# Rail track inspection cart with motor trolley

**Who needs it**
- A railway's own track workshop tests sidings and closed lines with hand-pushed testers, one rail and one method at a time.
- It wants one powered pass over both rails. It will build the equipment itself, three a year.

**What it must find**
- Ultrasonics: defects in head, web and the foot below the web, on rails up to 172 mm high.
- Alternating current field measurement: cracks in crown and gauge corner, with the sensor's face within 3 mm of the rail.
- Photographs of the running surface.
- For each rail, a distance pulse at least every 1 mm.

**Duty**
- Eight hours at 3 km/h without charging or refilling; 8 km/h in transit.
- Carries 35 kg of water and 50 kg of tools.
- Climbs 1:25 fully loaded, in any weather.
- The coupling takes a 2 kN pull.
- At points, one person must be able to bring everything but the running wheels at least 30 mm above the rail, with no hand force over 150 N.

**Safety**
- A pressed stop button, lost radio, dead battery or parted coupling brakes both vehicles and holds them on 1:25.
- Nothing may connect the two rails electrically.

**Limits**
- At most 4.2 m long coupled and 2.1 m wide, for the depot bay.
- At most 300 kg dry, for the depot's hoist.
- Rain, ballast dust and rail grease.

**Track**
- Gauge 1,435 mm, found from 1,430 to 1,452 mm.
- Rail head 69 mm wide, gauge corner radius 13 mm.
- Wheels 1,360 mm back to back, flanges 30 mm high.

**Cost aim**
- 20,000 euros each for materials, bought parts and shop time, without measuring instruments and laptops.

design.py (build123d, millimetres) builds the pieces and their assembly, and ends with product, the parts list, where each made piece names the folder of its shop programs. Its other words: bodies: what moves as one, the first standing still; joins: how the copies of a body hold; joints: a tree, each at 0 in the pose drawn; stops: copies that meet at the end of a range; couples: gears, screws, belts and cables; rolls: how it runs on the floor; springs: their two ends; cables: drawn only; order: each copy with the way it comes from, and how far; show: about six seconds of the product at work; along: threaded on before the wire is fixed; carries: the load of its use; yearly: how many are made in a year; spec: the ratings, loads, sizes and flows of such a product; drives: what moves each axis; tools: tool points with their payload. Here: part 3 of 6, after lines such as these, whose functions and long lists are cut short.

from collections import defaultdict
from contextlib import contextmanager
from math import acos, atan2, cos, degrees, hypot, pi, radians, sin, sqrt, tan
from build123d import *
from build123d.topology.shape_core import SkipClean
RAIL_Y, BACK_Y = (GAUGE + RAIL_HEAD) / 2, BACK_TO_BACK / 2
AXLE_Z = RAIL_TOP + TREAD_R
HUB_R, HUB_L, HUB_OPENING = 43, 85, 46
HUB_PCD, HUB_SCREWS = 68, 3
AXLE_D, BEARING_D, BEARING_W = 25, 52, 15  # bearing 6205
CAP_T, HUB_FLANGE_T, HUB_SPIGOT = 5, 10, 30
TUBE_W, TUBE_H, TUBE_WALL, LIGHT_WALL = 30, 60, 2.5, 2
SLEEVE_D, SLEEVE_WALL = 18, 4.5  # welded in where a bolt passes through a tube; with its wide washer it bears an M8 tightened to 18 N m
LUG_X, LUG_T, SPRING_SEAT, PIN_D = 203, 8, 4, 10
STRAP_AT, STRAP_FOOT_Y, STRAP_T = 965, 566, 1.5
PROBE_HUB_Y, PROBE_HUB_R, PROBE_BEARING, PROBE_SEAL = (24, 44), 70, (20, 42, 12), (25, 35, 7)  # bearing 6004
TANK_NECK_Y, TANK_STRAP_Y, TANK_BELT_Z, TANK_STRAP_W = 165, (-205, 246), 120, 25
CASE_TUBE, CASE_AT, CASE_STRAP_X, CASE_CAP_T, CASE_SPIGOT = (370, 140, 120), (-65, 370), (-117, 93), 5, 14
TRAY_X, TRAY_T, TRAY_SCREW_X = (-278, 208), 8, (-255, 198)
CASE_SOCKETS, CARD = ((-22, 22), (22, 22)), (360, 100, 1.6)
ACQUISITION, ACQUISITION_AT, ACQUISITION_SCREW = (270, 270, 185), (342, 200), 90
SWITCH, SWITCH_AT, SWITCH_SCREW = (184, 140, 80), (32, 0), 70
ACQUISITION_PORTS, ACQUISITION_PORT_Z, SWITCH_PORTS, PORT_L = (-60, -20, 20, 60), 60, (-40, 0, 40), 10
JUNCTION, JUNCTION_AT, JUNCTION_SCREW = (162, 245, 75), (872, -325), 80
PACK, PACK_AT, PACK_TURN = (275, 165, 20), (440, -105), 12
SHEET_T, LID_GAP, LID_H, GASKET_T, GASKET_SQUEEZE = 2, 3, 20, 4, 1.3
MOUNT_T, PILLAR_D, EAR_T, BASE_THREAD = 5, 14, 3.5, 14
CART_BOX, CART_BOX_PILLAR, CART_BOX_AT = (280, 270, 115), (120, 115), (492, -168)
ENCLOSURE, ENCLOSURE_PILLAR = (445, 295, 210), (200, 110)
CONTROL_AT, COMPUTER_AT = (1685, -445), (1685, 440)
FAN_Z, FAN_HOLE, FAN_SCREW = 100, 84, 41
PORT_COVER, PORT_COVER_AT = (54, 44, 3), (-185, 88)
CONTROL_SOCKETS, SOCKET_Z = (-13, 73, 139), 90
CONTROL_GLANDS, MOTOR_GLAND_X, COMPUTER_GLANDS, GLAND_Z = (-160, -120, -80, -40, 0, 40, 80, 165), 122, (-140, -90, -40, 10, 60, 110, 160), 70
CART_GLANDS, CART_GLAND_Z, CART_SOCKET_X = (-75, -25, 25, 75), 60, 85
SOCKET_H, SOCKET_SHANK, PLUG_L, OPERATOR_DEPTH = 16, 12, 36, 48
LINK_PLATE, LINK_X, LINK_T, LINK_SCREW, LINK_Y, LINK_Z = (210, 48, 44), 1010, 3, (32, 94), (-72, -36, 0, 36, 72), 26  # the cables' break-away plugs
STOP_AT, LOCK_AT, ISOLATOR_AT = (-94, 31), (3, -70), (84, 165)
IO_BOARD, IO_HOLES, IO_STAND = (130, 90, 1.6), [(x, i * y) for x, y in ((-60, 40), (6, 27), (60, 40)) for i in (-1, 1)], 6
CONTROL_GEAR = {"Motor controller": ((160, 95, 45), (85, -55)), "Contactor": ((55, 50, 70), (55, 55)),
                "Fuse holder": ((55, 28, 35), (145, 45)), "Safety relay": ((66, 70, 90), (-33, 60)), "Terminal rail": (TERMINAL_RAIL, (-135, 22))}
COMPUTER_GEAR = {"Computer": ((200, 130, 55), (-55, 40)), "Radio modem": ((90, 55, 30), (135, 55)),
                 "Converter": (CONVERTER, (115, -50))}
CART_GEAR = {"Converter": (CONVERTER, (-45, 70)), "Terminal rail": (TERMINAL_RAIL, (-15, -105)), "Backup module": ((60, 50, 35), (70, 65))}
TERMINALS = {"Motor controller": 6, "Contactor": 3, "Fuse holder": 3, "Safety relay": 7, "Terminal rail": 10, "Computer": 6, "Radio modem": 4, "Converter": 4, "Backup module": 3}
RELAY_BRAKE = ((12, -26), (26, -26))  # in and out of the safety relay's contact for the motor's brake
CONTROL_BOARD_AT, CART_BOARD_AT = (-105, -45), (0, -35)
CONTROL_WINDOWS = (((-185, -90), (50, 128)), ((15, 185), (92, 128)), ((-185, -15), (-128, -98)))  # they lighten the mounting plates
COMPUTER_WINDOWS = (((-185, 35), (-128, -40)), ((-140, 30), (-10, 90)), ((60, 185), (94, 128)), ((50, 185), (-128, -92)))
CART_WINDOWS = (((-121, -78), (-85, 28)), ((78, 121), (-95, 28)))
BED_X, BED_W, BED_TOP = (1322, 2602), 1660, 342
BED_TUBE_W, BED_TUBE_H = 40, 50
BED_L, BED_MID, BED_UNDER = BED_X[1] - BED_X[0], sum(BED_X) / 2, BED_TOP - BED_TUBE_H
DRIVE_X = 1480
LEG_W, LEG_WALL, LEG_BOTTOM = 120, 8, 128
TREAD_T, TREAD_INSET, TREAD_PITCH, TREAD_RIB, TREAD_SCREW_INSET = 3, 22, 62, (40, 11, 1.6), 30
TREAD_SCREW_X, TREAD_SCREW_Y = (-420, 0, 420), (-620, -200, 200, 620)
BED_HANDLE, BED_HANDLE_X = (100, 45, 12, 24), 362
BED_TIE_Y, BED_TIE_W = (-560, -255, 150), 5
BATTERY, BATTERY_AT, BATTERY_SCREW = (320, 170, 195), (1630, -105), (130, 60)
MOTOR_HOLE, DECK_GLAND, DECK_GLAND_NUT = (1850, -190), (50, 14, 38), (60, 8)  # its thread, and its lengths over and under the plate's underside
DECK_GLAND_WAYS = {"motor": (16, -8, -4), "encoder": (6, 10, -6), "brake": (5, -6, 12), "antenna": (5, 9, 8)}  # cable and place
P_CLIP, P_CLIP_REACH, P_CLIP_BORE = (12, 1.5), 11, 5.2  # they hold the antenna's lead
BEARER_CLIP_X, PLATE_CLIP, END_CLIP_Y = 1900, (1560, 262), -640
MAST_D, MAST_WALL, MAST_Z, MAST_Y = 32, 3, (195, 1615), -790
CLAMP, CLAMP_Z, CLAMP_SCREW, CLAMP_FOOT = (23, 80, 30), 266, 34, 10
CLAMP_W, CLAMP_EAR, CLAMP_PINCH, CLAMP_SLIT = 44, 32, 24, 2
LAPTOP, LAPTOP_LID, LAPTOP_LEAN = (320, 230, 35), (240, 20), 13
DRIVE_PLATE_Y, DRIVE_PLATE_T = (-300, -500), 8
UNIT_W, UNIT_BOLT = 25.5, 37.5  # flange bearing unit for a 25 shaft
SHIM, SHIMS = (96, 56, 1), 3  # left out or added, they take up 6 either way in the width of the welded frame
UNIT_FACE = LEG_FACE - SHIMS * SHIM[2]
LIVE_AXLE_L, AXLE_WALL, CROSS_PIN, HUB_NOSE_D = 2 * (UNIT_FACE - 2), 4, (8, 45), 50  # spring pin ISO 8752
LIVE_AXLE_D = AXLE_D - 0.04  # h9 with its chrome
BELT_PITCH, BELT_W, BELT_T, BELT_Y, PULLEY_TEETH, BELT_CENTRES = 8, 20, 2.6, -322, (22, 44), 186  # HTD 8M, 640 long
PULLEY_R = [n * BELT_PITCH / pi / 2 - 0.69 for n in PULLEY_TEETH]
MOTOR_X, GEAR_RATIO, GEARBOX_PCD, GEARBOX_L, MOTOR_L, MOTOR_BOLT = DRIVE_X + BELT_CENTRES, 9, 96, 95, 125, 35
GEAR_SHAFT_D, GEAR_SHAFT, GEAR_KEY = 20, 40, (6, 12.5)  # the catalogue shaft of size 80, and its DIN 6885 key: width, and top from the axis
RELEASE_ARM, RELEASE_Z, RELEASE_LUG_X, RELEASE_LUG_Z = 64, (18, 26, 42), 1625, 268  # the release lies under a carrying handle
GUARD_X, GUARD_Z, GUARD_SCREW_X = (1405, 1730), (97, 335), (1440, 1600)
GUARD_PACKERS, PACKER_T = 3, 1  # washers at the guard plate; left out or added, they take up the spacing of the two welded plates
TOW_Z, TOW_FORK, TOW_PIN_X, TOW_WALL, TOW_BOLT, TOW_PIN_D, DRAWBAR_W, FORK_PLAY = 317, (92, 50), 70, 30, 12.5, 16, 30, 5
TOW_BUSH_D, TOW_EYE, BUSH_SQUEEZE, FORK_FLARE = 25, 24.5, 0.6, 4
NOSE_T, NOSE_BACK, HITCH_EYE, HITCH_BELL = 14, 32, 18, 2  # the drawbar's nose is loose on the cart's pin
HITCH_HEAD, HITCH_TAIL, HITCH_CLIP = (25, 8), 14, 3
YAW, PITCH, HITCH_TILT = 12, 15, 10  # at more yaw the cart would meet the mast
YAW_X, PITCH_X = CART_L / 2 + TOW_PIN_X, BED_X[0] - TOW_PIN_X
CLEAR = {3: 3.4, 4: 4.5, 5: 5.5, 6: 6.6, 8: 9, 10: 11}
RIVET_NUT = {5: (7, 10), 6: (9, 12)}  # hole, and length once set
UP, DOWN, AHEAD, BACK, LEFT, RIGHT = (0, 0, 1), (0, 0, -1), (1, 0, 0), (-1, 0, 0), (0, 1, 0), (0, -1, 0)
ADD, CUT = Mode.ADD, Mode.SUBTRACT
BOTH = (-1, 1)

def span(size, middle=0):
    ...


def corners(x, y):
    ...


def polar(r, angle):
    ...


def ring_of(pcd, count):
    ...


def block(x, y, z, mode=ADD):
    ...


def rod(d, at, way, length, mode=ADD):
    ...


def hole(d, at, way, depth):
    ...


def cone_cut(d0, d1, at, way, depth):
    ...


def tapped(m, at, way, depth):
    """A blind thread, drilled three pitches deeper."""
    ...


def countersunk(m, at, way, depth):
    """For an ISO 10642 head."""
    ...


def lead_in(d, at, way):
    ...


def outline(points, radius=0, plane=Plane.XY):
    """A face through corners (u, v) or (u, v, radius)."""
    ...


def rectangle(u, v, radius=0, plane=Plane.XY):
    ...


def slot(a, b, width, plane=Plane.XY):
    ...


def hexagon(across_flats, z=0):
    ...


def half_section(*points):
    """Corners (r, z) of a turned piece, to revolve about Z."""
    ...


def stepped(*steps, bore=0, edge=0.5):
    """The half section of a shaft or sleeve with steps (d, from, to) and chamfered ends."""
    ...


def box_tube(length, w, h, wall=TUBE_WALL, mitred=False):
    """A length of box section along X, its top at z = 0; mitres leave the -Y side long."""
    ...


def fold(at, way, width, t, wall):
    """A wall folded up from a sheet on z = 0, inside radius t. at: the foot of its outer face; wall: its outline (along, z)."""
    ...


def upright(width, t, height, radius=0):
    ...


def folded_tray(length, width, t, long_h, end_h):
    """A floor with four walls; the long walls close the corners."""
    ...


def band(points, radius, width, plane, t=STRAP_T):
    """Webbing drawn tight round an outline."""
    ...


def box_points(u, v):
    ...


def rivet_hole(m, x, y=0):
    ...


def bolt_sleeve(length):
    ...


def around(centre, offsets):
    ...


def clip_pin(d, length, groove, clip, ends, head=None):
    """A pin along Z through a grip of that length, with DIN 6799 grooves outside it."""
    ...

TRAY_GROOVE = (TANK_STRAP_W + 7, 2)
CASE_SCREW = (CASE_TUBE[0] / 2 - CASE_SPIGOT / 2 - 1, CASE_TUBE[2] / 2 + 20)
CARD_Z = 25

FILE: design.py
def instrument_cap(sockets):
    """Plugs the case from x = 0 toward +X; its groove holds the card. It is bedded in sealant"""
    _, width, height = CASE_TUBE
    inside = [size - 2 * LIGHT_WALL - 0.5 for size in (width, height)]
    screw_x = CASE_TUBE[0] / 2 - CASE_SCREW[0]
    with BuildPart() as cap:
        block((-CASE_CAP_T, 0), span(width), (0, height))
        extrude(rectangle(span(inside[0]), span(inside[1], height / 2), 2, Plane.YZ), CASE_SPIGOT)
        extrude(rectangle(span(inside[0] - 6), span(inside[1] - 6, height / 2), 2, Plane.YZ), CASE_SPIGOT, mode=CUT)
        block((0, CASE_SPIGOT), span(inside[0]), (CARD_Z - 4, CARD_Z + 6))
        block(((CASE_TUBE[0] - CARD[0]) / 2, CASE_SPIGOT), span(CARD[1] + 0.6), (CARD_Z, CARD_Z + CARD[2] + 0.4), CUT)
        for i in BOTH:
            block((0, CASE_SPIGOT + 1), (i * inside[0] / 2, i * (inside[0] / 2 - 14)), span(14, CASE_SCREW[1]))
            hole(3.2, (screw_x, i * inside[0] / 2, CASE_SCREW[1]), (0, -i, 0), 14)
            if sockets:
                guard = Plane.XZ.offset(i * (width / 2 - 8))  # hoops that guard the plugs
                extrude(outline([(-38, 28, 8), (-1, 28), (-1, 92), (-38, 92, 8)], 0, guard), 4, both=True)
                extrude(outline([(-30, 36, 3), (-CASE_CAP_T, 36), (-CASE_CAP_T, 84), (-30, 84, 3)], 0, guard), 4, both=True, mode=CUT)
        for y, z in CASE_SOCKETS if sockets else ():
            hole(16.4, (0, y, height / 2 + z), BACK, CASE_CAP_T)
    return cap.part


def make_socket_cap():
    return instrument_cap(True)


def make_blind_cap():
    return instrument_cap(False)


def make_pulser_card():
    with BuildPart() as card:
        block(span(CARD[0]), span(CARD[1]), (0, CARD[2]))
        for x, l, w, h in ((-130, 40, 80, 12), (-30, 110, 70, 10), (100, 80, 80, 22)):
            block(span(l, x), span(w), (0, h))
    return card.part


def make_case_strap():
    with BuildPart() as strap:
        band(box_points(span(CASE_TUBE[1]), (TRAY_GROOVE[1], TRAY_T + CASE_TUBE[2])), 0, TANK_STRAP_W + 5, Plane.YZ)
    return strap.part


def base_threads(points):
    for x, y in points:
        hole(6, (x, y, 0), UP, BASE_THREAD)


def make_acquisition_unit():
    length, width, height = ACQUISITION
    with BuildPart() as unit:
        extrude(rectangle(span(length - 16), span(width - 16), 10), height - 8)
        block(span(90), (-width / 2 + 6, 0), (100, 160))  # rating panel
        for y in ACQUISITION_PORTS:
            rod(18, (-length / 2 - PORT_L, y, ACQUISITION_PORT_Z), AHEAD, length + 2 * PORT_L)
        base_threads(corners(ACQUISITION_SCREW, ACQUISITION_SCREW))
    return unit.part


def make_acquisition_lid():
    length, width, height = ACQUISITION
    with BuildPart() as lid:
        extrude(rectangle(span(length - 16), span(width - 16), 10), 4)
    return lid.part


def make_corner_bumper():
    """On the unit's +X +Y corner."""
    (x, y, height), case = [size / 2 for size in ACQUISITION[:2]] + [ACQUISITION[2]], 8
    with BuildPart() as bumper:
        extrude(rectangle((x - 34, x), (y - 34, y), 12), height)
        extrude(rectangle((x - 74, x), (y - 74, y), 14, Plane.XY.offset(height - 28)), 34)
        extrude(rectangle(span(2 * (x - case)), span(2 * (y - case)), 10), height - 4, mode=CUT)
    return bumper.part


def make_network_switch():
    length, width, height = SWITCH
    with BuildPart() as switch:
        extrude(rectangle(span(length), span(width), 10), height)
        fillet(switch.faces().sort_by(Axis.Z)[-1].edges(), 5)
        for y in SWITCH_PORTS:
            rod(16, (-length / 2 - PORT_L, y, height / 2), AHEAD, length + 2 * PORT_L)
        base_threads([(i * SWITCH_SCREW, 0) for i in BOTH])
    return switch.part


JUNCTION_CORNER = (JUNCTION[0] / 2 - 12, JUNCTION[1] / 2 - 12)
JUNCTION_GLANDS, JUNCTION_GLAND_Z = {-1: (-35, 35, 0), 1: (-35, 35)}, 42  # in its -Y and +Y walls


def make_junction_box():
    length, width, height = JUNCTION
    with BuildPart() as box:
        extrude(rectangle(span(length), span(width), 12), height)
        extrude(rectangle(span(length - 6), span(width - 6), 9, Plane.XY.offset(10)), height, mode=CUT)
        for x, y in corners(*JUNCTION_CORNER):
            rod(20, (x, y, 0), UP, height)
            hole(5, (x, y, height), DOWN, 14)
        block(span(100), span(40), (0, 36))  # terminal rail
        for i in BOTH:
            for x in JUNCTION_GLANDS[i]:
                hole(16, (x, i * width / 2, JUNCTION_GLAND_Z), (0, -i, 0), 4)
        for i in BOTH:
            rod(14, (0, i * JUNCTION_SCREW, 0), UP, BASE_THREAD + 3)
        base_threads([(0, i * JUNCTION_SCREW) for i in BOTH])
    return box.part


def make_junction_lid():
    length, width, _ = JUNCTION
    with BuildPart() as lid:
        extrude(rectangle(span(length), span(width), 12), 16)
        fillet(lid.faces().sort_by(Axis.Z)[-1].edges(), 4)
        extrude(rectangle(span(length - 44), span(width - 8), 6), 13, mode=CUT)
        for x, y in corners(*JUNCTION_CORNER):
            hole(CLEAR[5], (x, y, 0), UP, 16)
            hole(10, (x, y, 10), UP, 6)
    return lid.part


def make_instrument_battery():
    length, width, height = PACK
    with BuildPart() as pack:
        extrude(rectangle(span(length), span(width), 10, Plane.XY.offset(6)), height)
        fillet(pack.faces().filter_by(Axis.Z).edges(), 4)
        for x in (-20, 80):
            block(span(40, x), (-65, 10), (0, 7))  # hook-and-loop pads
    return pack.part


# ---------------------------------------------------------------- folded cases and what they hold


def case_floor(size, pillar):
    folded_tray(*size[:2], SHEET_T, size[2], size[2])  # a bead of sealant closes its four corner seams
    for x, y in corners(*pillar):
        hole(CLEAR[6], (x, y, 0), UP, SHEET_T)


def fan_opening(side):
    x = side * ENCLOSURE[0] / 2
    hole(FAN_HOLE, (x, 0, FAN_Z), (-side, 0, 0), SHEET_T)
    for y, z in corners(FAN_SCREW, FAN_SCREW):
        hole(CLEAR[4], (x, y, FAN_Z + z), (-side, 0, 0), SHEET_T)


def make_control_case():
    length, width, _ = ENCLOSURE
    with BuildPart() as case:
        case_floor(ENCLOSURE, ENCLOSURE_PILLAR)
        for i in BOTH:
            fan_opening(i)
        for x in CONTROL_SOCKETS:
            hole(16.2, (x, -width / 2, SOCKET_Z), LEFT, SHEET_T)
        for x in CONTROL_GLANDS:
            hole(16.2, (x, width / 2, GLAND_Z), RIGHT, SHEET_T)
        hole(25.2, (MOTOR_GLAND_X, width / 2, GLAND_Z), RIGHT, SHEET_T)
        hole(22.3, (length / 2, *ISOLATOR_AT), BACK, SHEET_T)
    return case.part


def make_computer_case():
    with BuildPart() as case:
        case_floor(ENCLOSURE, ENCLOSURE_PILLAR)
        for i in BOTH:
            fan_opening(i)
        for x in COMPUTER_GLANDS:
            hole(16.2, (x, -ENCLOSURE[1] / 2, GLAND_Z), LEFT, SHEET_T)
        spare = [span(size - 20, at) for size, at in zip(PORT_COVER, PORT_COVER_AT)]
        extrude(rectangle(*spare, 3, Plane.XZ.offset(ENCLOSURE[1] / 2)), -SHEET_T, mode=CUT)
    return case.part


def make_port_cover():
    """Shuts the computer case's spare opening."""
    width, height, t = PORT_COVER
    with BuildPart() as cover:
        extrude(rectangle(span(width), span(height), 4), t)
        chamfer(cover.faces().sort_by(Axis.Z)[-1].edges(), 1)
    return cover.part


def make_cart_case():
    length, width, _ = CART_BOX
    with BuildPart() as case:
        case_floor(CART_BOX, CART_BOX_PILLAR)
        for y in CART_GLANDS:
            hole(16.2, (-length / 2, y, CART_GLAND_Z), AHEAD, length)
        hole(16.2, (CART_SOCKET_X, -width / 2, GLAND_Z), LEFT, SHEET_T)
    return case.part


def lid_size(size):
    return [side + 2 * (LID_GAP + SHEET_T) for side in size[:2]]


def case_lid(size, pillar, holes=()):
    """Built on its back."""
    with BuildPart() as lid:
        folded_tray(*lid_size(size), SHEET_T, LID_H, LID_H)
        for d, x, y in [(CLEAR[6], *p) for p in corners(*pillar)] + list(holes):
            hole(d, (x, -y, 0), UP, SHEET_T)
    return lid.part


def make_control_lid():
    return case_lid(ENCLOSURE, ENCLOSURE_PILLAR, [(22.3, *STOP_AT), (22.3, *LOCK_AT)])


def make_computer_lid():
    return case_lid(ENCLOSURE, ENCLOSURE_PILLAR)


def make_cart_lid():
    return case_lid(CART_BOX, CART_BOX_PILLAR)

def lid_gasket(size):
    with BuildPart() as gasket:
        extrude(rectangle(span(size[0] + 1.6), span(size[1] + 1.6), 1), GASKET_T)
        extrude(rectangle(span(size[0] - 16), span(size[1] - 16), 3), GASKET_T, mode=CUT)
    return gasket.part


def make_enclosure_gasket():
    return lid_gasket(ENCLOSURE)


def make_cart_gasket():
    return lid_gasket(CART_BOX)


def lid_under(size):
    return size[2] + GASKET_T - GASKET_SQUEEZE


def pillar_length(size):
    return lid_under(size) - SHEET_T - MOUNT_T


def case_pillar(size):
    with BuildPart() as pillar:
        revolve(stepped((PILLAR_D, 0, pillar_length(size))), Axis.Z)
        tapped(6, (0, 0, 0), UP, 16)
        tapped(6, (0, 0, pillar_length(size)), DOWN, 16)
    return pillar.part


def make_enclosure_pillar():
    return case_pillar(ENCLOSURE)


def make_cart_pillar():
    return case_pillar(CART_BOX)


def ear_holes(size):
    return [(i * (size[0] / 2 + 7), 0) for i in BOTH]


def mounting_plate(size, pillar, gear, windows, board_at=None):
    with BuildPart() as plate:
        extrude(rectangle(span(size[0] - 14), span(size[1] - 14), 6), MOUNT_T)
        for x, y in corners(*pillar):
            hole(CLEAR[6], (x, y, 0), UP, MOUNT_T)
        for window in windows:
            extrude(rectangle(*window, 8), MOUNT_T, mode=CUT)
        for module, at in gear.values():
            for x, y in around(at, ear_holes(module)):
                hole(4, (x, y, 0), UP, MOUNT_T)
        for x, y in around(board_at, IO_HOLES) if board_at else ():
            hole(3, (x, y, 0), UP, MOUNT_T)
    return plate.part


def make_control_plate():
    return mounting_plate(ENCLOSURE, ENCLOSURE_PILLAR, CONTROL_GEAR, CONTROL_WINDOWS, CONTROL_BOARD_AT)


def make_computer_plate():
    return mounting_plate(ENCLOSURE, ENCLOSURE_PILLAR, COMPUTER_GEAR, COMPUTER_WINDOWS)


def make_cart_plate():
    return mounting_plate(CART_BOX, CART_BOX_PILLAR, CART_GEAR, CART_WINDOWS, CART_BOARD_AT)


TERMINAL_H = 8


def terminal_at(size, k, count):
    """The top of a module's terminal k of count, along its +Y edge."""
    return size[0] * ((k + 0.5) / count - 0.5), size[1] / 2 - 9, size[2] + TERMINAL_H


def module(name, fins=0):
    """A bought unit with two screw ears and a row of terminals."""
    size, terminals = (CONTROL_GEAR | COMPUTER_GEAR | CART_GEAR)[name][0], TERMINALS[name]
    length, width, height = size
    with BuildPart() as unit:
        block(span(length + 26), span(min(width, 40)), (0, EAR_T))
        extrude(rectangle(span(length), span(width), 3), height)
        for k in range(terminals):
            rod(9, terminal_at(size, k, terminals), DOWN, TERMINAL_H)
        for k in range(fins):
            block(span(length - 12), span(2, -width / 2 + 6 + 8 * k), (height, height + 10))
        for x, y in ear_holes(size):
            hole(CLEAR[4], (x, y, 0), UP, EAR_T)
    return unit.part


def make_motor_controller():
    return module("Motor controller", 8)


def make_contactor():
    return module("Contactor")


def make_fuse_holder():
    return module("Fuse holder")


RELAY_TOP = CONTROL_GEAR["Safety relay"][0][2] + TERMINAL_H


def make_safety_relay():
    with BuildPart() as relay:
        add(module("Safety relay"))
        for x, y in RELAY_BRAKE:
            rod(9, (x, y, RELAY_TOP), DOWN, TERMINAL_H)
    return relay.part


def make_terminal_rail():
    return module("Terminal rail")


def make_computer():
    return module("Computer", 12)


def make_radio_modem():
    return module("Radio modem")


def make_converter():
    return module("Converter", 4)


def make_backup_module():
    return module("Backup module")


def make_io_board():
    with BuildPart() as board:
        extrude(rectangle(span(IO_BOARD[0]), span(IO_BOARD[1]), 3), IO_BOARD[2])
        for x, y in IO_HOLES:
            hole(3.2, (x, y, 0), UP, IO_BOARD[2])
    return board.part


def make_board_spacer():
    with BuildPart() as spacer:
        rod(6, (0, 0, 0), UP, IO_STAND)
        hole(3.2, (0, 0, 0), UP, IO_STAND)
    return spacer.part


def make_fan():
    with BuildPart() as fan:
        extrude(rectangle(span(92), span(92), 6), 25)
        hole(86, (0, 0, 0), UP, 25)
        rod(36, (0, 0, 0), UP, 22)
        for k in range(4):
            extrude(slot((0, 0), polar(43, 45 + 90 * k), 4), 3)
        for x, y in corners(FAN_SCREW, FAN_SCREW):
            hole(4, (x, y, 0), UP, 25)
    return fan.part


def louvre(m):
    with BuildPart() as cover:
        extrude(rectangle(span(104), span(130), 8), 9)
        for k in range(7):
            block(span(6, 10 * k - 30), span(66), (0, 9), CUT)
        for x, y in corners(FAN_SCREW, FAN_SCREW):
            hole(m, (x, y, 0), UP, 9)
    return cover.part


def make_fan_filter():
    return louvre(CLEAR[4])


def make_outlet_filter():
    return louvre(4)


def make_gland():
    """M16 x 1.5, its seal drawn open."""
    with BuildPart() as gland:
        revolve(stepped((16, -8, 0), (15.2, 0, 5.5), (21.2, 5.5, 25), bore=10), Axis.Z)
        extrude(hexagon(19), 3.5)
        hole(10, (0, 0, -8), UP, 33)
    return gland.part


def make_gland_nut():
    with BuildPart() as nut:
        extrude(hexagon(22), 5)
        hole(16, (0, 0, 0), UP, 5)
    return nut.part


def make_motor_gland():
    """M25 x 1.5, its seal drawn open."""
    with BuildPart() as gland:
        revolve(stepped((25, -8, 0), (24, 0, 7), (32, 7, 30), bore=17), Axis.Z)
        extrude(hexagon(30), 5)
        hole(17, (0, 0, -8), UP, 38)
    return gland.part


def make_motor_gland_nut():
    with BuildPart() as nut:
        extrude(hexagon(32), 6)
        hole(25, (0, 0, 0), UP, 6)
    return nut.part


def make_socket():
    """A sealed panel socket with an M16 x 1.5 shank."""
    with BuildPart() as socket:
        revolve(stepped((16, -SOCKET_SHANK, 0), (26, 0, 4), (20, 4, SOCKET_H)), Axis.Z)
        hole(14, (0, 0, 6), UP, 10)
    return socket.part


def make_plug():
    with BuildPart() as plug:
        revolve(stepped((14, -10, 0), (24, 0, 14), (17, 14, 28), (11, 28, PLUG_L)), Axis.Z)
    return plug.part


def make_link_socket():
    """Its plug is held by a sprung detent, and pulls out at 60 N."""
    with BuildPart() as socket:
        revolve(stepped((16, -SOCKET_SHANK, 0), (24, 0, 4), (19, 4, SOCKET_H)), Axis.Z)
        hole(14, (0, 0, 6), UP, 10)
    return socket.part


def make_link_plug():
    with BuildPart() as plug:
        revolve(stepped((14, -10, 0), (20, 0, 26), (14, 26, PLUG_L)), Axis.Z)
    return plug.part


def make_link_plate():
    """Its wall looks toward -X, and its floor lies under the plugs."""
    width, depth, height = LINK_PLATE
    t = LINK_T
    with BuildPart() as plate:
        extrude(outline([(2 * t, -width / 2), (depth, -width / 2, 6), (depth, width / 2, 6), (2 * t, width / 2)]), t)
        fold((0, 0, 0), BACK, width, t, upright(width, t, height, 8))
        for y in LINK_Y:
            hole(16.2, (0, y, LINK_Z), AHEAD, t)
        for j in BOTH:
            hole(CLEAR[6], (LINK_SCREW[0], j * LINK_SCREW[1], 0), UP, t)
    return plate.part


def make_dust_cap():
    with BuildPart() as cap:
        revolve(stepped((30, 0, 20), edge=2), Axis.Z)
        hole(20, (0, 0, 0), UP, 14)
    return cap.part


def operator(head):
    """A 22 mm panel device: its head above z = 0, its threaded neck and its contacts below."""
    with BuildPart() as device:
        revolve(half_section((0, -OPERATOR_DEPTH), (10.5, -OPERATOR_DEPTH), (10.5, -14), (11, -14), (11, 0), *head), Axis.Z)
    return device.part


def make_stop_button():
    return operator([(15, 0), (15, 10), (9, 12), (9, 22), (20, 22), (20, 31, 5), (0, 34)])


def make_key_switch():
    return operator([(15, 0), (15, 5, 2), (0, 5)])


def make_isolator():
    with BuildPart() as isolator:
        add(operator([(24, 0), (24, 10, 3), (0, 10)]))
        block(span(44), span(10), (10, 26))
    return isolator.part


def make_panel_nut():
    with BuildPart() as nut:
        extrude(hexagon(27), 6)
        hole(22, (0, 0, 0), UP, 6)
    return nut.part


# ---------------------------------------------------------------- flatbed


def make_bed_side():
    with BuildPart() as side:
        box_tube(BED_L, BED_TUBE_W, BED_TUBE_H, mitred=True)
        for x in TREAD_SCREW_X:
            rivet_hole(5, x, TREAD_SCREW_INSET - BED_TUBE_W / 2)
    return side.part


def make_bed_end():
    with BuildPart() as end:
        box_tube(BED_W, BED_TUBE_W, BED_TUBE_H, mitred=True)
        for x in TREAD_SCREW_Y:
            rivet_hole(5, x, TREAD_SCREW_INSET - BED_TUBE_W / 2)
        for i in BOTH:
            hole(SLEEVE_D, (0, -BED_TUBE_W / 2, TOW_Z + i * TOW_BOLT - BED_TOP), LEFT, BED_TUBE_W)
        hole(RIVET_NUT[5][0], (-END_CLIP_Y, 0, -BED_TUBE_H), UP, TUBE_WALL)
    return end.part


def make_bed_sleeve():
    return bolt_sleeve(BED_TUBE_W)


def make_bed_bearer():
    with BuildPart() as bearer:
        box_tube(BED_L - 2 * BED_TUBE_W, TUBE_W, BED_TUBE_H, LIGHT_WALL)
        hole(5, (300, 0, -BED_TUBE_H), UP, LIGHT_WALL)  # vent
        hole(RIVET_NUT[5][0], (BEARER_CLIP_X - BED_MID, 0, -BED_TUBE_H), UP, LIGHT_WALL)
    return bearer.part


def make_wheel_leg():
    """A channel whose back looks outward, about the axle; its X runs up."""
    ends = (LEG_BOTTOM - AXLE_Z, BED_UNDER - AXLE_Z)
    with BuildPart() as leg:
        block(ends, span(LEG_W), (-BED_TUBE_W, 0))
        block(ends, span(LEG_W - 2 * LEG_WALL), (-BED_TUBE_W, -LEG_WALL), CUT)
        for i in BOTH:
            countersunk(8, (0, i * UNIT_BOLT, 0), DOWN, LEG_WALL)
    return leg.part


def drive_plate(motor):
    """About the drive axle, with its near face on z = 0; its Y runs up."""
    top, foot, rear = BED_UNDER - AXLE_Z, GUARD_Z[0] - AXLE_Z, BED_X[0] + 8 - DRIVE_X
    back, front = GUARD_X[0] - DRIVE_X, GUARD_X[1] + 20 - DRIVE_X
    with BuildPart() as plate:
        extrude(outline([(rear, top), (rear, -10, 4), (rear + 32, -10, 4), (rear + 32, 85, 12), (back, 85, 12), (back, foot, 8), (-15, foot, 3), (-15, 16, 14), (15, 16, 14),
                         (15, foot, 3), (front, foot, 12), (front, top)]), -DRIVE_PLATE_T)
        for i in BOTH if motor else ():
            countersunk(8, (i * UNIT_BOLT, 0, 0), DOWN, DRIVE_PLATE_T)
        for x in GUARD_SCREW_X:
            hole(CLEAR[5], (x - DRIVE_X, GUARD_SCREW_Z - AXLE_Z, 0), DOWN, DRIVE_PLATE_T)
        slots = [(BELT_CENTRES, 0, 60.4)] + [(BELT_CENTRES + x, y, CLEAR[8]) for x, y in ring_of(GEARBOX_PCD, 4)]
        for x, y, d in slots if motor else ():  # the slots tension the belt
            extrude(slot((x - 3, y), (x + 3, y), d), -DRIVE_PLATE_T, mode=CUT)
    return plate.part


def make_motor_plate():
    return drive_plate(True)


def make_guard_plate():
    """Closes the belt's room; the axle passes it freely."""
    with BuildPart() as plate:
        add(drive_plate(False))
        hole(5, (PLATE_CLIP[0] - DRIVE_X, PLATE_CLIP[1] - AXLE_Z, 0), DOWN, DRIVE_PLATE_T)
    return plate.part


GUARD_W = DRIVE_PLATE_Y[0] - DRIVE_PLATE_Y[1] - DRIVE_PLATE_T - GUARD_PACKERS * PACKER_T
GUARD_SCREW_Z = GUARD_Z[0] + 16


def make_belt_guard():
    with BuildPart() as guard:
        length, shoulder, top = GUARD_X[1] - GUARD_X[0], BED_UNDER - 2 - GUARD_Z[0], GUARD_Z[1] - GUARD_Z[0]
        folded_tray(length, GUARD_W, SHEET_T, AXLE_Z - AXLE_D / 2 - 3.5 - GUARD_Z[0], top)  # its sides shut the plates' slots under the axle
        for i, j in corners(1, 1):  # its ends reach up between the bearers
            block(span(SHEET_T, i * (length - SHEET_T) / 2), span(TUBE_W, j * GUARD_W / 2), (shoulder, top), CUT)
        extrude(rectangle(span(32, MOTOR_X - sum(GUARD_X) / 2), (10, top), 4, Plane.XZ.offset(-GUARD_W / 2)), SHEET_T, mode=CUT)  # round the gearbox's lowest screw
        for x in GUARD_SCREW_X:
            hole(RIVET_NUT[5][0], (x - sum(GUARD_X) / 2, -GUARD_W / 2, GUARD_SCREW_Z - GUARD_Z[0]), LEFT, GUARD_W)
    return guard.part


def make_bed_handle():
    """Its ends stand on y = 0, and it reaches toward +Y."""
    width, reach, d, r = BED_HANDLE
    with BuildPart() as handle:
        with BuildLine():
            path = FilletPolyline((-width / 2, 0), (-width / 2, reach), (width / 2, reach), (width / 2, 0), radius=r)
        with BuildSketch(Plane((-width / 2, 0, 0), z_dir=LEFT)):
            Circle(d / 2)
        sweep(path=path)
    return handle.part


def make_corner_lug():
    with BuildPart() as lug:
        extrude(outline([(0, 0), (110, 0), (30, 75, 15), (-22, 75, 15), (-22, 30, 8)]), LUG_T)
        hole(24, (12, 42, 0), UP, LUG_T)
    return lug.part


def make_mast_lug():
    """Its X runs up from the clamp's middle."""
    with BuildPart() as lug:
        top, half = BED_UNDER - CLAMP_Z, CLAMP[1] / 2
        extrude(outline([(-22, -half, 5), (top, -half), (top, half), (-22, half, 5)]), DRIVE_PLATE_T)
        for i in BOTH:
            hole(6, (0, i * CLAMP_SCREW, 0), UP, DRIVE_PLATE_T)
    return lug.part


def clamp_outline():
    reach, width, _ = CLAMP
    half = [(reach, width / 2), (reach - CLAMP_FOOT, width / 2), (reach - CLAMP_FOOT, CLAMP_W / 2, 6.5), (-CLAMP_EAR, CLAMP_W / 2, 3)]
    return outline(half + [(x, -y, *r) for x, y, *r in half[::-1]])


def make_mast_clamp():
    """A slit collar with a foot, about the mast's axis."""
    reach, _, height = CLAMP
    with BuildPart() as clamp:
        extrude(clamp_outline(), height / 2, both=True)
        hole(MAST_D, (0, 0, -height / 2), UP, height)
        block((-CLAMP_EAR, 0), span(CLAMP_SLIT), span(height), CUT)
        hole(CLEAR[6], (-CLAMP_PINCH, 0, 0), RIGHT, CLAMP_W / 2)
        hole(6, (-CLAMP_PINCH, 0, 0), LEFT, CLAMP_W / 2)
        for i in BOTH:
            hole(CLEAR[6], (reach, i * CLAMP_SCREW, 0), BACK, CLAMP_FOOT)
    return clamp.part


def make_mast():
    with BuildPart() as mast:
        rod(MAST_D, (0, 0, 0), UP, MAST_Z[1] - MAST_Z[0])
        hole(MAST_D - 2 * MAST_WALL, (0, 0, 0), UP, MAST_Z[1] - MAST_Z[0])
    return mast.part


def make_antenna():
    """Its cap closes the mast, and its element hangs inside."""
    with BuildPart() as antenna:
        revolve(half_section((0, -400), (7, -400), (7, -30), (MAST_D / 2 - MAST_WALL - 0.1, -30), (MAST_D / 2 - MAST_WALL - 0.1, 0), (MAST_D / 2 + 1, 0), (MAST_D / 2 + 1, 12, 6), (0, 12)), Axis.Z)
    return antenna.part


SIDE_SCREWS = {i: [(BED_MID + x, i * (BED_W / 2 - TREAD_SCREW_INSET)) for x in TREAD_SCREW_X] for i in BOTH}
END_SCREWS = {i: [(BED_MID + i * (BED_L / 2 - TREAD_SCREW_INSET), y) for y in TREAD_SCREW_Y] for i in BOTH}
TREAD_SCREWS = [p for i in BOTH for p in SIDE_SCREWS[i] + END_SCREWS[i]]
BED_FIXINGS = {"control": around(CONTROL_AT, corners(*ENCLOSURE_PILLAR)), "computer": around(COMPUTER_AT, corners(*ENCLOSURE_PILLAR)),
               "battery": around(BATTERY_AT, corners(*BATTERY_SCREW))}


def make_tread_plate():
    length, width = BED_L - 2 * TREAD_INSET, BED_W - 2 * TREAD_INSET
    holes = [(CLEAR[5], *p) for p in TREAD_SCREWS] + [(CLEAR[6], *p) for p in sum(BED_FIXINGS.values(), [])] + [(DECK_GLAND[0] + 0.5, *MOTOR_HOLE)]
    holes += [(BED_TIE_W + 3, BED_X[0] + BED_TUBE_W, y) for y in BED_TIE_Y]
    columns, rows = (int((size - 40) // TREAD_PITCH) for size in (length, width))
    rib = Solid.extrude(outline([(-TREAD_RIB[0] / 2, 0), (0, -TREAD_RIB[1] / 2), (TREAD_RIB[0] / 2, 0), (0, TREAD_RIB[1] / 2)]), (0, 0, TREAD_RIB[2]))
    spots = [((i - (columns - 1) / 2) * TREAD_PITCH, (j - (rows - 1) / 2) * TREAD_PITCH, 45 if (i + j) % 2 else -45) for i in range(columns) for j in range(rows)]
    seats = holes + [(DECK_GLAND_NUT[0] + 10, *MOTOR_HOLE)]  # the ribs are ground off round these
    ribs = [Location((x, y, TREAD_T), turn) * rib for x, y, turn in spots if all(hypot(x + BED_MID - u, y - v) > 20 + d / 2 for d, u, v in seats)]
    with BuildPart() as plate:
        block(span(length), span(width), (0, TREAD_T))
        for d, x, y in holes:
            hole(d, (x - BED_MID, y, 0), UP, TREAD_T)
    with SkipClean():
        return plate.part.solid().fuse(*ribs)


def make_deck_gland():
    """M50 x 1.5, its dome under the plate. Its rubber insert lines the hole and grips each cable; it is drawn open, and as one with the body"""
    d, above, below = DECK_GLAND
    with BuildPart() as gland:
        revolve(stepped((d + 4, -below, -12), (d - 1, -12, 0), (d, 0, above), edge=1.5), Axis.Z)
        extrude(hexagon(d + 5), -8)
        for cable_d, x, y in DECK_GLAND_WAYS.values():
            hole(cable_d + 0.4, (x, y, -below), UP, below + above)
    return gland.part


def make_deck_gland_nut():
    flats, height = DECK_GLAND_NUT
    with BuildPart() as nut:
        extrude(hexagon(flats), height)
        hole(DECK_GLAND[0], (0, 0, 0), UP, height)
    return nut.part


P_CLIP_EYE = (P_CLIP_REACH, 0, P_CLIP_BORE / 2 + P_CLIP[1])


def make_cable_clip():
    """About its screw; the cable runs along Y."""
    width, t = P_CLIP
    start = Vector(P_CLIP_EYE) - (0, width / 2, 0)
    with BuildPart() as clip:
        extrude(outline([(-6, -width / 2, 4), (P_CLIP_REACH, -width / 2), (P_CLIP_REACH, width / 2), (-6, width / 2, 4)]), t)
        rod(P_CLIP_BORE + 2 * t, start, LEFT, width)
        hole(P_CLIP_BORE, start, LEFT, width)
        hole(CLEAR[5], (0, 0, 0), UP, t)
    return clip.part


def make_cable_tie():
    """Round the flatbed's end tube and the tread plate's edge."""
    with BuildPart() as tie:
        band([(0, -BED_TUBE_H), (BED_TUBE_W, -BED_TUBE_H), (BED_TUBE_W, TREAD_T), (TREAD_INSET, TREAD_T), (0, 0)], 0, BED_TIE_W, Plane.XZ)
        block((-STRAP_T - 5, 0), span(BED_TIE_W + 3), (-18, -10))
    return tie.part


BATTERY_POLES = [(i * 110, -50, BATTERY[2] + 10) for i in BOTH]


def make_battery():
    length, width, height = BATTERY
    with BuildPart() as battery:
        extrude(rectangle(span(length), span(width), 8), height - 30)
        base_threads(corners(*BATTERY_SCREW))
    return battery.part


def make_battery_top():
    length, width, height = BATTERY
    with BuildPart() as top:
        extrude(rectangle(span(length + 10), span(width + 10), 12, Plane.XY.offset(height - 30)), 30)
        fillet(top.faces().sort_by(Axis.Z)[-1].edges(), 10)
        extrude(rectangle(span(length - 40), (10, 45), 8, Plane.XY.offset(height)), 10)  # folded handle
        for y in (-22, -6, 60):  # ribs
            extrude(rectangle(span(length - 40), span(8, y), 3, Plane.XY.offset(height)), 3)
        for pole in BATTERY_POLES:
            rod(16, pole, DOWN, 12)
    return top.part


LAPTOP_PLANE = Plane((0, LAPTOP[1] / 2 - LAPTOP_LID[1] - 2, LAPTOP[2] - 2), AHEAD, (0, -cos(radians(LAPTOP_LEAN)), sin(radians(LAPTOP_LEAN))))
LAPTOP_SCREEN = (span(LAPTOP[0] - 34), (22, LAPTOP_LID[0] - 12), 10, LAPTOP_PLANE)


def make_laptop():
    """Open, facing -Y."""
    length, depth, height = LAPTOP
    with BuildPart() as laptop:
        extrude(rectangle(span(length), span(depth), 14), height)
        extrude(rectangle(span(length - 40), (-35, depth / 2 - 40), 4, Plane.XY.offset(height)), -3, mode=CUT)
        for row in range(4):
            block(span(length - 50), span(19, 26 * row - 19), (height - 3, height - 0.5))
        block(span(80), (-95, -48), (height - 1, height), CUT)
        extrude(rectangle(span(length), (0, LAPTOP_LID[0]), 14, LAPTOP_PLANE), -LAPTOP_LID[1])
        extrude(rectangle(*LAPTOP_SCREEN), -2, mode=CUT)
        extrude(rectangle(span(36), (LAPTOP_LID[0] - 10, LAPTOP_LID[0] + 2), 3, LAPTOP_PLANE), 5, both=True)  # latch
    return laptop.part


def make_laptop_screen():
    with BuildPart() as screen:
        extrude(rectangle(*LAPTOP_SCREEN), -2)
    return screen.part


FIELD_UNIT, FIELD_LATCH_X = (250, 180, 92), 55
FIELD_PORTS = [(x, 25, FIELD_UNIT[2] + 8) for x in (-70, -35, 0, 35, 70)]


def make_field_instrument():
    length, width, height = FIELD_UNIT
    with BuildPart() as unit:
        rows = ((0, 90, 50, 35), (30, 30, 12, 45), (70, 0, 0, 45), (height, 0, 0, 45))
        loft([rectangle(span(length - dx), span(width - dy), r, Plane.XY.offset(z)) for z, dx, dy, r in rows], ruled=True)
        extrude(rectangle(span(length - 60), span(width - 60), 20, Plane.XY.offset(height)), -8, mode=CUT)
    return unit.part


def make_field_panel():
    length, width, height = FIELD_UNIT
    with BuildPart() as panel:
        extrude(rectangle(span(length - 60), span(width - 60), 20, Plane.XY.offset(height - 8)), 4)
        for port in FIELD_PORTS:
            rod(18, port, DOWN, 12)
    return panel.part


def make_field_latch():
    """On the side of the field instrument, under its rim."""
    with BuildPart() as latch:
        extrude(rectangle(span(34), span(20), 4), 6)
        block(span(22), (-10, -4), (3, 6), CUT)
    return latch.part


def make_handset():
    with BuildPart() as handset:
        extrude(rectangle(span(115), span(250), 40), 85)
        fillet(handset.faces().sort_by(Axis.Z)[-1].edges(), 30)
    return handset.part


# ---------------------------------------------------------------- axles and drive

HUB_NOSE = UNIT_FACE - UNIT_W - BACK_Y - HUB_L - 0.5
HUB_PIN_Z = HUB_FLANGE_T + 8
PULLEY_HUB, PULLEY_PIN_Z = (BELT_W / 2 + 4, BELT_W / 2 + 20), BELT_W / 2 + 12
WHEEL_PIN_Y, PULLEY_PIN_Y = BACK_Y + HUB_L + HUB_PIN_Z, BELT_Y - PULLEY_PIN_Z


def make_live_axle():
    """Precision tube along X, ground all over so that bearings and pulley slide on. It is too long for the mill, so cross pins stand in for keys"""
    with BuildPart() as axle:
        rod(LIVE_AXLE_D, (-LIVE_AXLE_L / 2, 0, 0), AHEAD, LIVE_AXLE_L)
        hole(AXLE_D - 2 * AXLE_WALL, (-LIVE_AXLE_L / 2, 0, 0), AHEAD, LIVE_AXLE_L)
        for at in (-WHEEL_PIN_Y, PULLEY_PIN_Y, WHEEL_PIN_Y):
            hole(CROSS_PIN[0], (at, 0, -AXLE_D / 2), UP, AXLE_D)
    return axle.part


def spring_pin(d, length):
    with BuildPart() as pin:
        revolve(stepped((d + 0.04, *span(length)), bore=0.625 * d, edge=d / 16), Axis.Z)
    return pin.part


def make_cross_pin():
    return spring_pin(*CROSS_PIN)


def make_drive_hub():
    """Insulates the wheel from the axle; z = 0 is the wheel's hub face."""
    with BuildPart() as hub:
        revolve(stepped((BEARING_D - 0.1, -HUB_SPIGOT, 0), (2 * HUB_R - 2, 0, HUB_FLANGE_T), (HUB_NOSE_D, HUB_FLANGE_T, HUB_NOSE), bore=AXLE_D + 0.03), Axis.Z)
        hole(CROSS_PIN[0], (-HUB_NOSE_D / 2, 0, HUB_PIN_Z), AHEAD, HUB_NOSE_D)
        for x, y in ring_of(HUB_PCD, HUB_SCREWS):
            hole(CLEAR[6], (x, y, 0), UP, HUB_FLANGE_T)
    return hub.part


def make_unit_housing():
    with BuildPart() as housing:
        extrude(outline([(-UNIT_BOLT - 11, -9, 8), (0, -35, 30), (UNIT_BOLT + 11, -9, 8), (UNIT_BOLT + 11, 9, 8), (0, 35, 30), (-UNIT_BOLT - 11, 9, 8)]), 13)
        rod(58, (0, 0, 0), UP, 16)
        hole(34, (0, 0, 0), UP, 16)
        hole(44.2, (0, 0, 1.8), UP, 16)
        for i in BOTH:
            hole(8, (i * UNIT_BOLT, 0, 0), UP, 13)
    return housing.part


def make_unit_shim():
    length, width, t = SHIM
    with BuildPart() as shim:
        extrude(rectangle(span(length), span(width), 6), t)
        hole(34, (0, 0, 0), UP, t)
        for i in BOTH:
            hole(CLEAR[8], (i * UNIT_BOLT, 0, 0), UP, t)
    return shim.part


def make_unit_insert():
    with BuildPart() as insert:
        revolve(stepped((44, 2, 16), (38, 16, UNIT_W), bore=AXLE_D), Axis.Z)
        hole(6, (0, 0, 21), AHEAD, 19)
    return insert.part


def pulley(k, bore):
    """HTD 8M, flanged."""
    r, teeth, cheek = PULLEY_R[k], PULLEY_TEETH[k], PULLEY_HUB[0]
    with BuildPart() as wheel:
        with BuildSketch(Plane.XY.offset(2 - cheek)):
            Circle(r)
            with PolarLocations(r - 0.9, teeth):
                Circle(2.55, mode=CUT)
        extrude(amount=2 * cheek - 4)
        for i in BOTH:
            rod(2 * r + 8, (0, 0, i * cheek), (0, 0, -i), 2)
        hole(bore, (0, 0, -cheek), UP, 2 * cheek)
    return wheel.part


def make_motor_pulley():
    """Its set screw lies under the teeth."""
    with BuildPart() as wheel:
        add(pulley(0, GEAR_SHAFT_D))
        block((-GEAR_KEY[1] - 0.3, 0), span(GEAR_KEY[0]), span(2 * PULLEY_HUB[0]), CUT)
        hole(6, (0, 0, 0), AHEAD, PULLEY_R[0])
    return wheel.part


def make_axle_pulley():
    """Its hub is toward +Z; the bearing's screws go in through its web."""
    cheek, end = PULLEY_HUB
    with BuildPart() as wheel:
        add(pulley(1, AXLE_D))
        rod(AXLE_D + 22, (0, 0, cheek), UP, end - cheek)
        hole(AXLE_D, (0, 0, cheek), UP, end - cheek)
        hole(CROSS_PIN[0], (-AXLE_D, 0, PULLEY_PIN_Z), AHEAD, 2 * AXLE_D)
        for j in BOTH:
            hole(20, (0, j * UNIT_BOLT, -cheek), UP, 2 * cheek)
    return wheel.part


def belt_loop(extra):
    small, large = (r + extra for r in PULLEY_R)
    lean = degrees(acos((large - small) / BELT_CENTRES))
    a, b = polar(large, lean), Vector(polar(small, lean)) + (BELT_CENTRES, 0)
    with BuildLine() as loop:
        Line(a, b)
        ThreePointArc(b, (BELT_CENTRES + small, 0), (b.X, -b.Y))
        Line((b.X, -b.Y), (a[0], -a[1]))
        ThreePointArc((a[0], -a[1]), (-large, 0), a)
    return loop.wire()


def make_drive_belt():
    """Its teeth are left off"""
    with BuildPart() as belt:
        extrude(Face(belt_loop(BELT_T), [belt_loop(0)]), BELT_W / 2, both=True)
    return belt.part


def make_gearbox_case():
    """Its output flange is z = 0, and the motor sits on its +Z end."""
    with BuildPart() as case:
        extrude(rectangle(span(88), span(88), 8, Plane.XY.rotated((0, 0, 45))), 14)  # stands on its corner, so that a key reaches each screw past the belt
        rod(80, (0, 0, 0), UP, GEARBOX_L)
        extrude(rectangle(span(88), span(88), 8, Plane.XY.offset(GEARBOX_L)), -14)
        rod(60, (0, 0, 0), DOWN, 3)
        hole(GEAR_SHAFT_D + 0.1, (0, 0, -3), UP, 30)
        hole(64, (0, 0, 22), UP, GEARBOX_L)
        for x, y in ring_of(GEARBOX_PCD, 4):
            hole(8, (x, y, 0), UP, 14)
        for x, y in corners(MOTOR_BOLT, MOTOR_BOLT):
            hole(5, (x, y, GEARBOX_L), DOWN, 14)
    return case.part


def make_gearbox_output():
    with BuildPart() as output:
        revolve(stepped((GEAR_SHAFT_D, -GEAR_SHAFT, 22.5), (63, 22.5, 58)), Axis.Z)
        extrude(slot((GEAR_SHAFT - 29, 0), (GEAR_SHAFT - 7, 0), GEAR_KEY[0], Plane((0, 0, 0), DOWN, BACK)), GEAR_KEY[1])
    return output.part


def make_gearbox_input():
    with BuildPart() as sun:
        revolve(stepped((63, 58.5, 72), (30, 72, GEARBOX_L - 4)), Axis.Z)
        hole(14, (0, 0, GEARBOX_L - 30), UP, 26)
    return sun.part


def make_motor_stator():
    with BuildPart() as stator:
        extrude(rectangle(span(88), span(88), 8), 8)
        extrude(outline([p for k in range(4) for p in (polar(47, 90 * k - 22), polar(47, 90 * k + 22))], 3), MOTOR_L)
        rod(63.9, (0, 0, 0), DOWN, 3)
        block((43, 62), span(36), (75, 115))  # terminal box
        hole(14.1, (0, 0, -3), UP, MOTOR_L + 3)
        hole(45, (0, 0, 18), UP, MOTOR_L - 36)
        for x, y in corners(MOTOR_BOLT, MOTOR_BOLT):
            hole(CLEAR[5], (x, y, 0), UP, 8)
    return stator.part


def make_motor_rotor():
    with BuildPart() as rotor:
        revolve(stepped((14, -30, 19), (44, 19, MOTOR_L - 19), (14, MOTOR_L - 19, MOTOR_L + 8), (66, MOTOR_L + 8, MOTOR_L + 14), (10, MOTOR_L + 14, MOTOR_L + 62)), Axis.Z)
    return rotor.part


def make_motor_brake():
    with BuildPart() as brake:
        revolve(stepped((82, 0, 48), bore=14.1), Axis.Z)
        hole(68, (0, 0, 7.7), UP, 6.6)
        lever, pull, abutment = RELEASE_Z
        for z in ((lever, pull), (abutment, 48)):  # the hand release, and the seat of its cable
            block((38, RELEASE_ARM + 7), span(12), z)
        hole(5.2, (RELEASE_ARM, 0, abutment), UP, 6)
    return brake.part


RELEASE_LUG_Y = BED_W / 2 - BED_TUBE_W + 2


def make_release_lug():
    """Its X runs up from the release handle's axis."""
    top = BED_UNDER - RELEASE_LUG_Z
    with BuildPart() as lug:
        extrude(outline([(-18, -20, 8), (top, -20), (top, 20), (-18, 20, 8)]), LUG_T)
        hole(12, (0, 0, 0), UP, LUG_T)
    return lug.part


def make_release_handle():
    """The hand that pushes a dead trolley squeezes it toward the carrying handle. It has no lock: let go, it springs home and the motor's brake closes. Its slide is left off"""
    with BuildPart() as handle:
        rod(12, (0, 0, 0), DOWN, 12)
        extrude(hexagon(17), 6)
        rod(8, (0, 0, 6), UP, 30)
        extrude(slot((-24, 0), (24, 0), 14, Plane.XY.offset(34)), 10)
    return handle.part


def make_motor_encoder():
    with BuildPart() as encoder:
        revolve(stepped((56, 0, 24), edge=2), Axis.Z)
        hole(10.1, (0, 0, 0), UP, 16)
    return encoder.part


# ---------------------------------------------------------------- coupling


def make_tow_fork():
    length, side = TOW_FORK
    with BuildPart() as fork:
        extrude(outline([(0, -side / 2), (length, -side / 2, 18), (length, side / 2, 18), (0, side / 2)]), side / 2, both=True)
        block((TOW_PIN_X - TOW_WALL, length), span(side), span(DRAWBAR_W + FORK_PLAY), CUT)
        mouth = (DRAWBAR_W + FORK_PLAY) / 2
        flare = [(length - FORK_FLARE, mouth), (length, mouth + FORK_FLARE)]
        extrude(outline(flare + [(x, -z) for x, z in flare[::-1]], 0, Plane.XZ), side / 2, both=True, mode=CUT)
        hole(TOW_PIN_D, (TOW_PIN_X, 0, -side / 2), UP, side)
        lead_in(TOW_PIN_D, (TOW_PIN_X, 0, side / 2), DOWN)
        for i in BOTH:
            tapped(8, (0, i * TOW_BOLT, 0), AHEAD, 23)
    return fork.part


def drawbar_tail(swing):
    """So long that its corner meets the fork at that swing."""
    return (TOW_WALL - DRAWBAR_W / 2 * sin(radians(swing))) / cos(radians(swing))


def make_drawbar():
    """About the cart's pin. Its flat nose has 10 of room above and below it in the fork, and a bell-mouthed eye."""
    reach = PITCH_X - YAW_X
    with BuildPart() as bar:
        block((-drawbar_tail(YAW), reach + drawbar_tail(PITCH)), span(DRAWBAR_W), span(DRAWBAR_W))
        hole(TOW_EYE, (reach, DRAWBAR_W / 2, 0), RIGHT, DRAWBAR_W)
        hole(HITCH_EYE, (0, 0, -NOSE_T / 2), UP, NOSE_T)
        for j in BOTH:
            block((-DRAWBAR_W, NOSE_BACK), span(DRAWBAR_W), (j * NOSE_T / 2, j * DRAWBAR_W), CUT)
            cone_cut(HITCH_EYE + 2 * HITCH_BELL, HITCH_EYE, (0, 0, j * NOSE_T / 2), (0, 0, -j), HITCH_BELL)
    return bar.part


def make_coupling_bush():
    """Cushions the pull; squeezed between the fork's jaws, it also holds the uncoupled drawbar level."""
    with BuildPart() as bush:
        revolve(stepped((TOW_BUSH_D, *span(DRAWBAR_W + FORK_PLAY + BUSH_SQUEEZE)), bore=TOW_PIN_D + 0.1, edge=1), Axis.Z)
    return bush.part


TOW_PIN_L = TOW_FORK[1] + 0.3


def make_coupling_pin():
    return clip_pin(TOW_PIN_D - 0.08, TOW_PIN_L, 12, 1.3, 0.8, head=(25, 6))


CLIP_Z, HITCH_RING = -TOW_FORK[1] - 0.5 - HITCH_CLIP / 2, (22, 2.5)


def make_hitch_pin():
    """Hangs from its head on z = 0; its ring is folded down toward +X."""
    (d, head), (ring, wire), r, tip = HITCH_HEAD, HITCH_RING, TOW_PIN_D / 2 - 0.08, -TOW_FORK[1] - HITCH_TAIL
    with BuildPart() as pin:
        revolve(half_section((0, tip), (r - 3, tip), (r, tip + 6), (r, 0), (d / 2, 0), (d / 2, head, 2), (0, head)), Axis.Z)
        with Locations((ring, 0, head / 2)):
            Torus(ring, wire)
        hole(HITCH_CLIP + 0.3, (0, -TOW_PIN_D, CLIP_Z), LEFT, 2 * TOW_PIN_D)
    return pin.part


def make_hitch_clip():
    """Its straight leg lies along X through the hitch pin, and its bent leg grips the pin."""
    grip = TOW_PIN_D / 2 + HITCH_CLIP / 2 - 0.3
    with BuildPart() as clip:
        with BuildLine():
            path = FilletPolyline((-16, 0), (42, 0), (42, 20), (22, 20), (16, grip), (-8, grip), (-16, grip + 5), radius=6)
        with BuildSketch(Plane((-16, 0, 0), z_dir=AHEAD)):
            Circle(HITCH_CLIP / 2)
        sweep(path=path)
    return clip.part

# ---------------------------------------------------------------- standard parts

CAP_HEAD = {3: (5.5, 2.5), 4: (7, 3), 5: (8.5, 4), 6: (10, 5), 8: (13, 6)}
BUTTON_HEAD = {4: (7.6, 2.2, 2.5), 5: (9.5, 2.75, 3), 6: (10.5, 3.3, 4), 8: (14, 4.4, 5)}
LOCK_NUT = {6: (10, 5.2, 7), 8: (13, 6.8, 9.2), 16: (24, 14.8, 19.6)}
THIN_NUT = {8: (13, 4), 12: (18, 6), 16: (24, 8)}
WASHER = {5: (5.3, 10, PACKER_T), 6: (6.4, 12, 1.6), 8: (8.4, 16, 1.6), 12: (13, 24, 2.5)}
WIDE_WASHER = {8: (8.4, 24, 2)}  # ISO 7093
E_CLIP = {8: (16, 1), 12: (23, 1.3)}


def shank(m, length):
    return [(0, -length), (m / 2 - 0.4, -length), (m / 2, 0.4 - length)]


def make_cap_screw(m, length):
    d, key = CAP_HEAD[m]
    with BuildPart() as screw:
        revolve(half_section(*shank(m, length), (m / 2, 0), (d / 2, 0), (d / 2, m), (0, m)), Axis.Z)
        extrude(hexagon(key, m), -0.55 * m, mode=CUT)
    return screw.part


def make_button_screw(m, length):
    d, height, key = BUTTON_HEAD[m]
    with BuildPart() as screw:
        revolve(half_section(*shank(m, length), (m / 2, 0), (d / 2, 0), (d / 2, 0.15 * height), (0.42 * d, 0.5 * height), (0.23 * d, height), (0, height)), Axis.Z)
        extrude(hexagon(key, height), -0.6 * height, mode=CUT)
    return screw.part


def make_sunk_screw(m, length):
    with BuildPart() as screw:
        revolve(half_section(*shank(m, length), (m / 2, -0.62 * m), (1.12 * m, 0), (0, 0)), Axis.Z)
        extrude(hexagon(BUTTON_HEAD[m][2]), -0.4 * m, mode=CUT)
    return screw.part


def make_set_screw(m, length):
    with BuildPart() as screw:
        revolve(half_section(*shank(m, length), (m / 2, 0), (0, 0)), Axis.Z)
        extrude(hexagon(m / 2), -0.4 * m, mode=CUT)
    return screw.part


def make_tapping_screw():
    with BuildPart() as screw:
        revolve(half_section((0, -13), (0.4, -13), (2.1, -9.6), (2.1, 0), (4, 0), (4, 2), (2.6, 3.5), (0, 3.5)), Axis.Z)
    return screw.part


def make_lock_nut(m):
    flats, body, height = LOCK_NUT[m]
    with BuildPart() as nut:
        extrude(hexagon(flats), body)
        rod(0.9 * flats, (0, 0, 0), UP, height)
        hole(m, (0, 0, 0), UP, height)
    return nut.part


def make_thin_nut(m):
    with BuildPart() as nut:
        extrude(hexagon(THIN_NUT[m][0]), THIN_NUT[m][1])
        hole(m, (0, 0, 0), UP, THIN_NUT[m][1])
    return nut.part


def plain_ring(bore, outside, width):
    with BuildPart() as ring:
        rod(outside, (0, 0, 0), UP, width)
        hole(bore, (0, 0, 0), UP, width)
    return ring.part


def make_rivet_nut(m):
    """Its flush head and its bulge are left off"""
    return plain_ring(m, *RIVET_NUT[m])


def make_washer(m):
    return plain_ring(*WASHER[m])


def make_wide_washer(m):
    return plain_ring(*WIDE_WASHER[m])


def make_nylon_washer(m):
    return plain_ring(*WASHER[m])


def make_clip(groove):
    outside, t = E_CLIP[groove]
    with BuildPart() as clip:
        add(plain_ring(groove, outside, t))
        block((0, outside), span(0.8 * groove), (0, t), CUT)
    return clip.part


def bearing_ring(bore, outside, width, outer):
    split = bore + 0.32 * (outside - bore)
    return plain_ring(split + 0.6, outside, width) if outer else plain_ring(bore, split, width)


def make_wheel_bearing_inner():
    return bearing_ring(AXLE_D, BEARING_D, BEARING_W, False)


def make_wheel_bearing_outer():
    return bearing_ring(AXLE_D, BEARING_D, BEARING_W, True)


def make_probe_bearing_inner():
    return bearing_ring(*PROBE_BEARING, False)


def make_probe_bearing_outer():
    return bearing_ring(*PROBE_BEARING, True)


# ---------------------------------------------------------------- where each copy goes, in the order of assembly

PLACES, BODIES, SPOT = defaultdict(list), defaultdict(list), {}
JOINS, JOINTS, STOPS, COUPLES, SPRINGS, CABLES = [], [], [], [], [], []
STEPS = [[]]


class Bench:
    """Lays copies out about an origin. flip = -1 mirrors the layout in y; the pieces so placed are symmetric about their own XZ plane."""

    def __init__(self, body, origin=(0, 0, 0), flip=1):
        self.body, self.origin, self.flip = body, Vector(origin), flip

    def on(self, body):
        return Bench(body, self.origin, self.flip)

    def way(self, v):
        x, y, z = Vector(v)
        return Vector(x, self.flip * y, z)

    def point(self, p):
        return self.origin + self.way(p)

    def put(self, piece, *points, z=UP, x=None, way=None, travel=150, to=None, join=None, with_last=False, in_place=None, path=None):
        """One step: a copy at each point, its own Z and X along z and x, brought in from way."""
        x = x or (UP if abs(Vector(z).X) > 0.99 else AHEAD)
        names = []
        for p in points:
            PLACES[piece].append(Location(Plane(self.point(p), self.way(x), self.way(z))))
            names.append(name := f"{piece}-{len(PLACES[piece])}")
            BODIES[self.body].append(name)
            SPOT[name] = self.body, PLACES[piece][-1]
            JOINS.extend([name, other, join] for other in ([to] if isinstance(to, str) else to or ()))
        if with_last:
            STEPS[-1][-1]["put"].extend(names)
        elif in_place or path:
            STEPS[-1].append({"put": list(names), **({"in_place": in_place} if in_place else {"path": [self.way(move) for move in path]})})
        else:
            STEPS[-1].append({"put": list(names), **({"from": self.way(way or z), "travel": travel} if STEPS[-1] else {})})
        return names[0] if len(names) == 1 else names

    def screw(self, piece, z, *points, washer=None, deep=0):
        if washer:
            self.put(washer, *points, z=z, travel=10)
            sizes = WIDE_WASHER if washer.startswith("Wide") else WASHER
            points = [Vector(p) + Vector(z) * sizes[int(washer.rpartition("M")[2])][2] for p in points]
        return self.put(piece, *points, z=z, travel=int(piece.rpartition("x")[2]) + 2 + deep)

    @contextmanager
    def group(self, name, way, travel):
        """What is put meanwhile is built aside, then brought in as one."""
        STEPS.append([])
        yield
        steps, name = STEPS.pop(), f"{name} {len(SPOT)}"
        STEPS[-1] += [{"group": name, "steps": steps}, {"put": ["@" + name], **({"from": self.way(way), "travel": travel} if STEPS[-1] else {})}]

    def joint(self, body, kind, at, axis, **more):
        """A joint on this bench's body, and a bench for the body that it moves."""
        JOINTS.append({"name": body, "type": kind, "on": self.body, "moves": body, "at": self.point(at), "axis": axis, **more})
        return self.on(body)

    def spring(self, copy, start, other, end):
        SPRINGS.append({"copy": copy, "from": [self.body, self.point(start)], "to": [other.body, self.point(end)]})


def rivet_nuts(bench, m, tube, z, points):
    bench.put(f"Rivet nut M{m}", *level(points, z - RIVET_NUT[m][1]), travel=15, to=tube, join="crimp")  # set with a rivet-nut tool


def stop(bench, at, *between):
    STOPS.append({"joint": bench.body, "at": at, "between": list(between)})
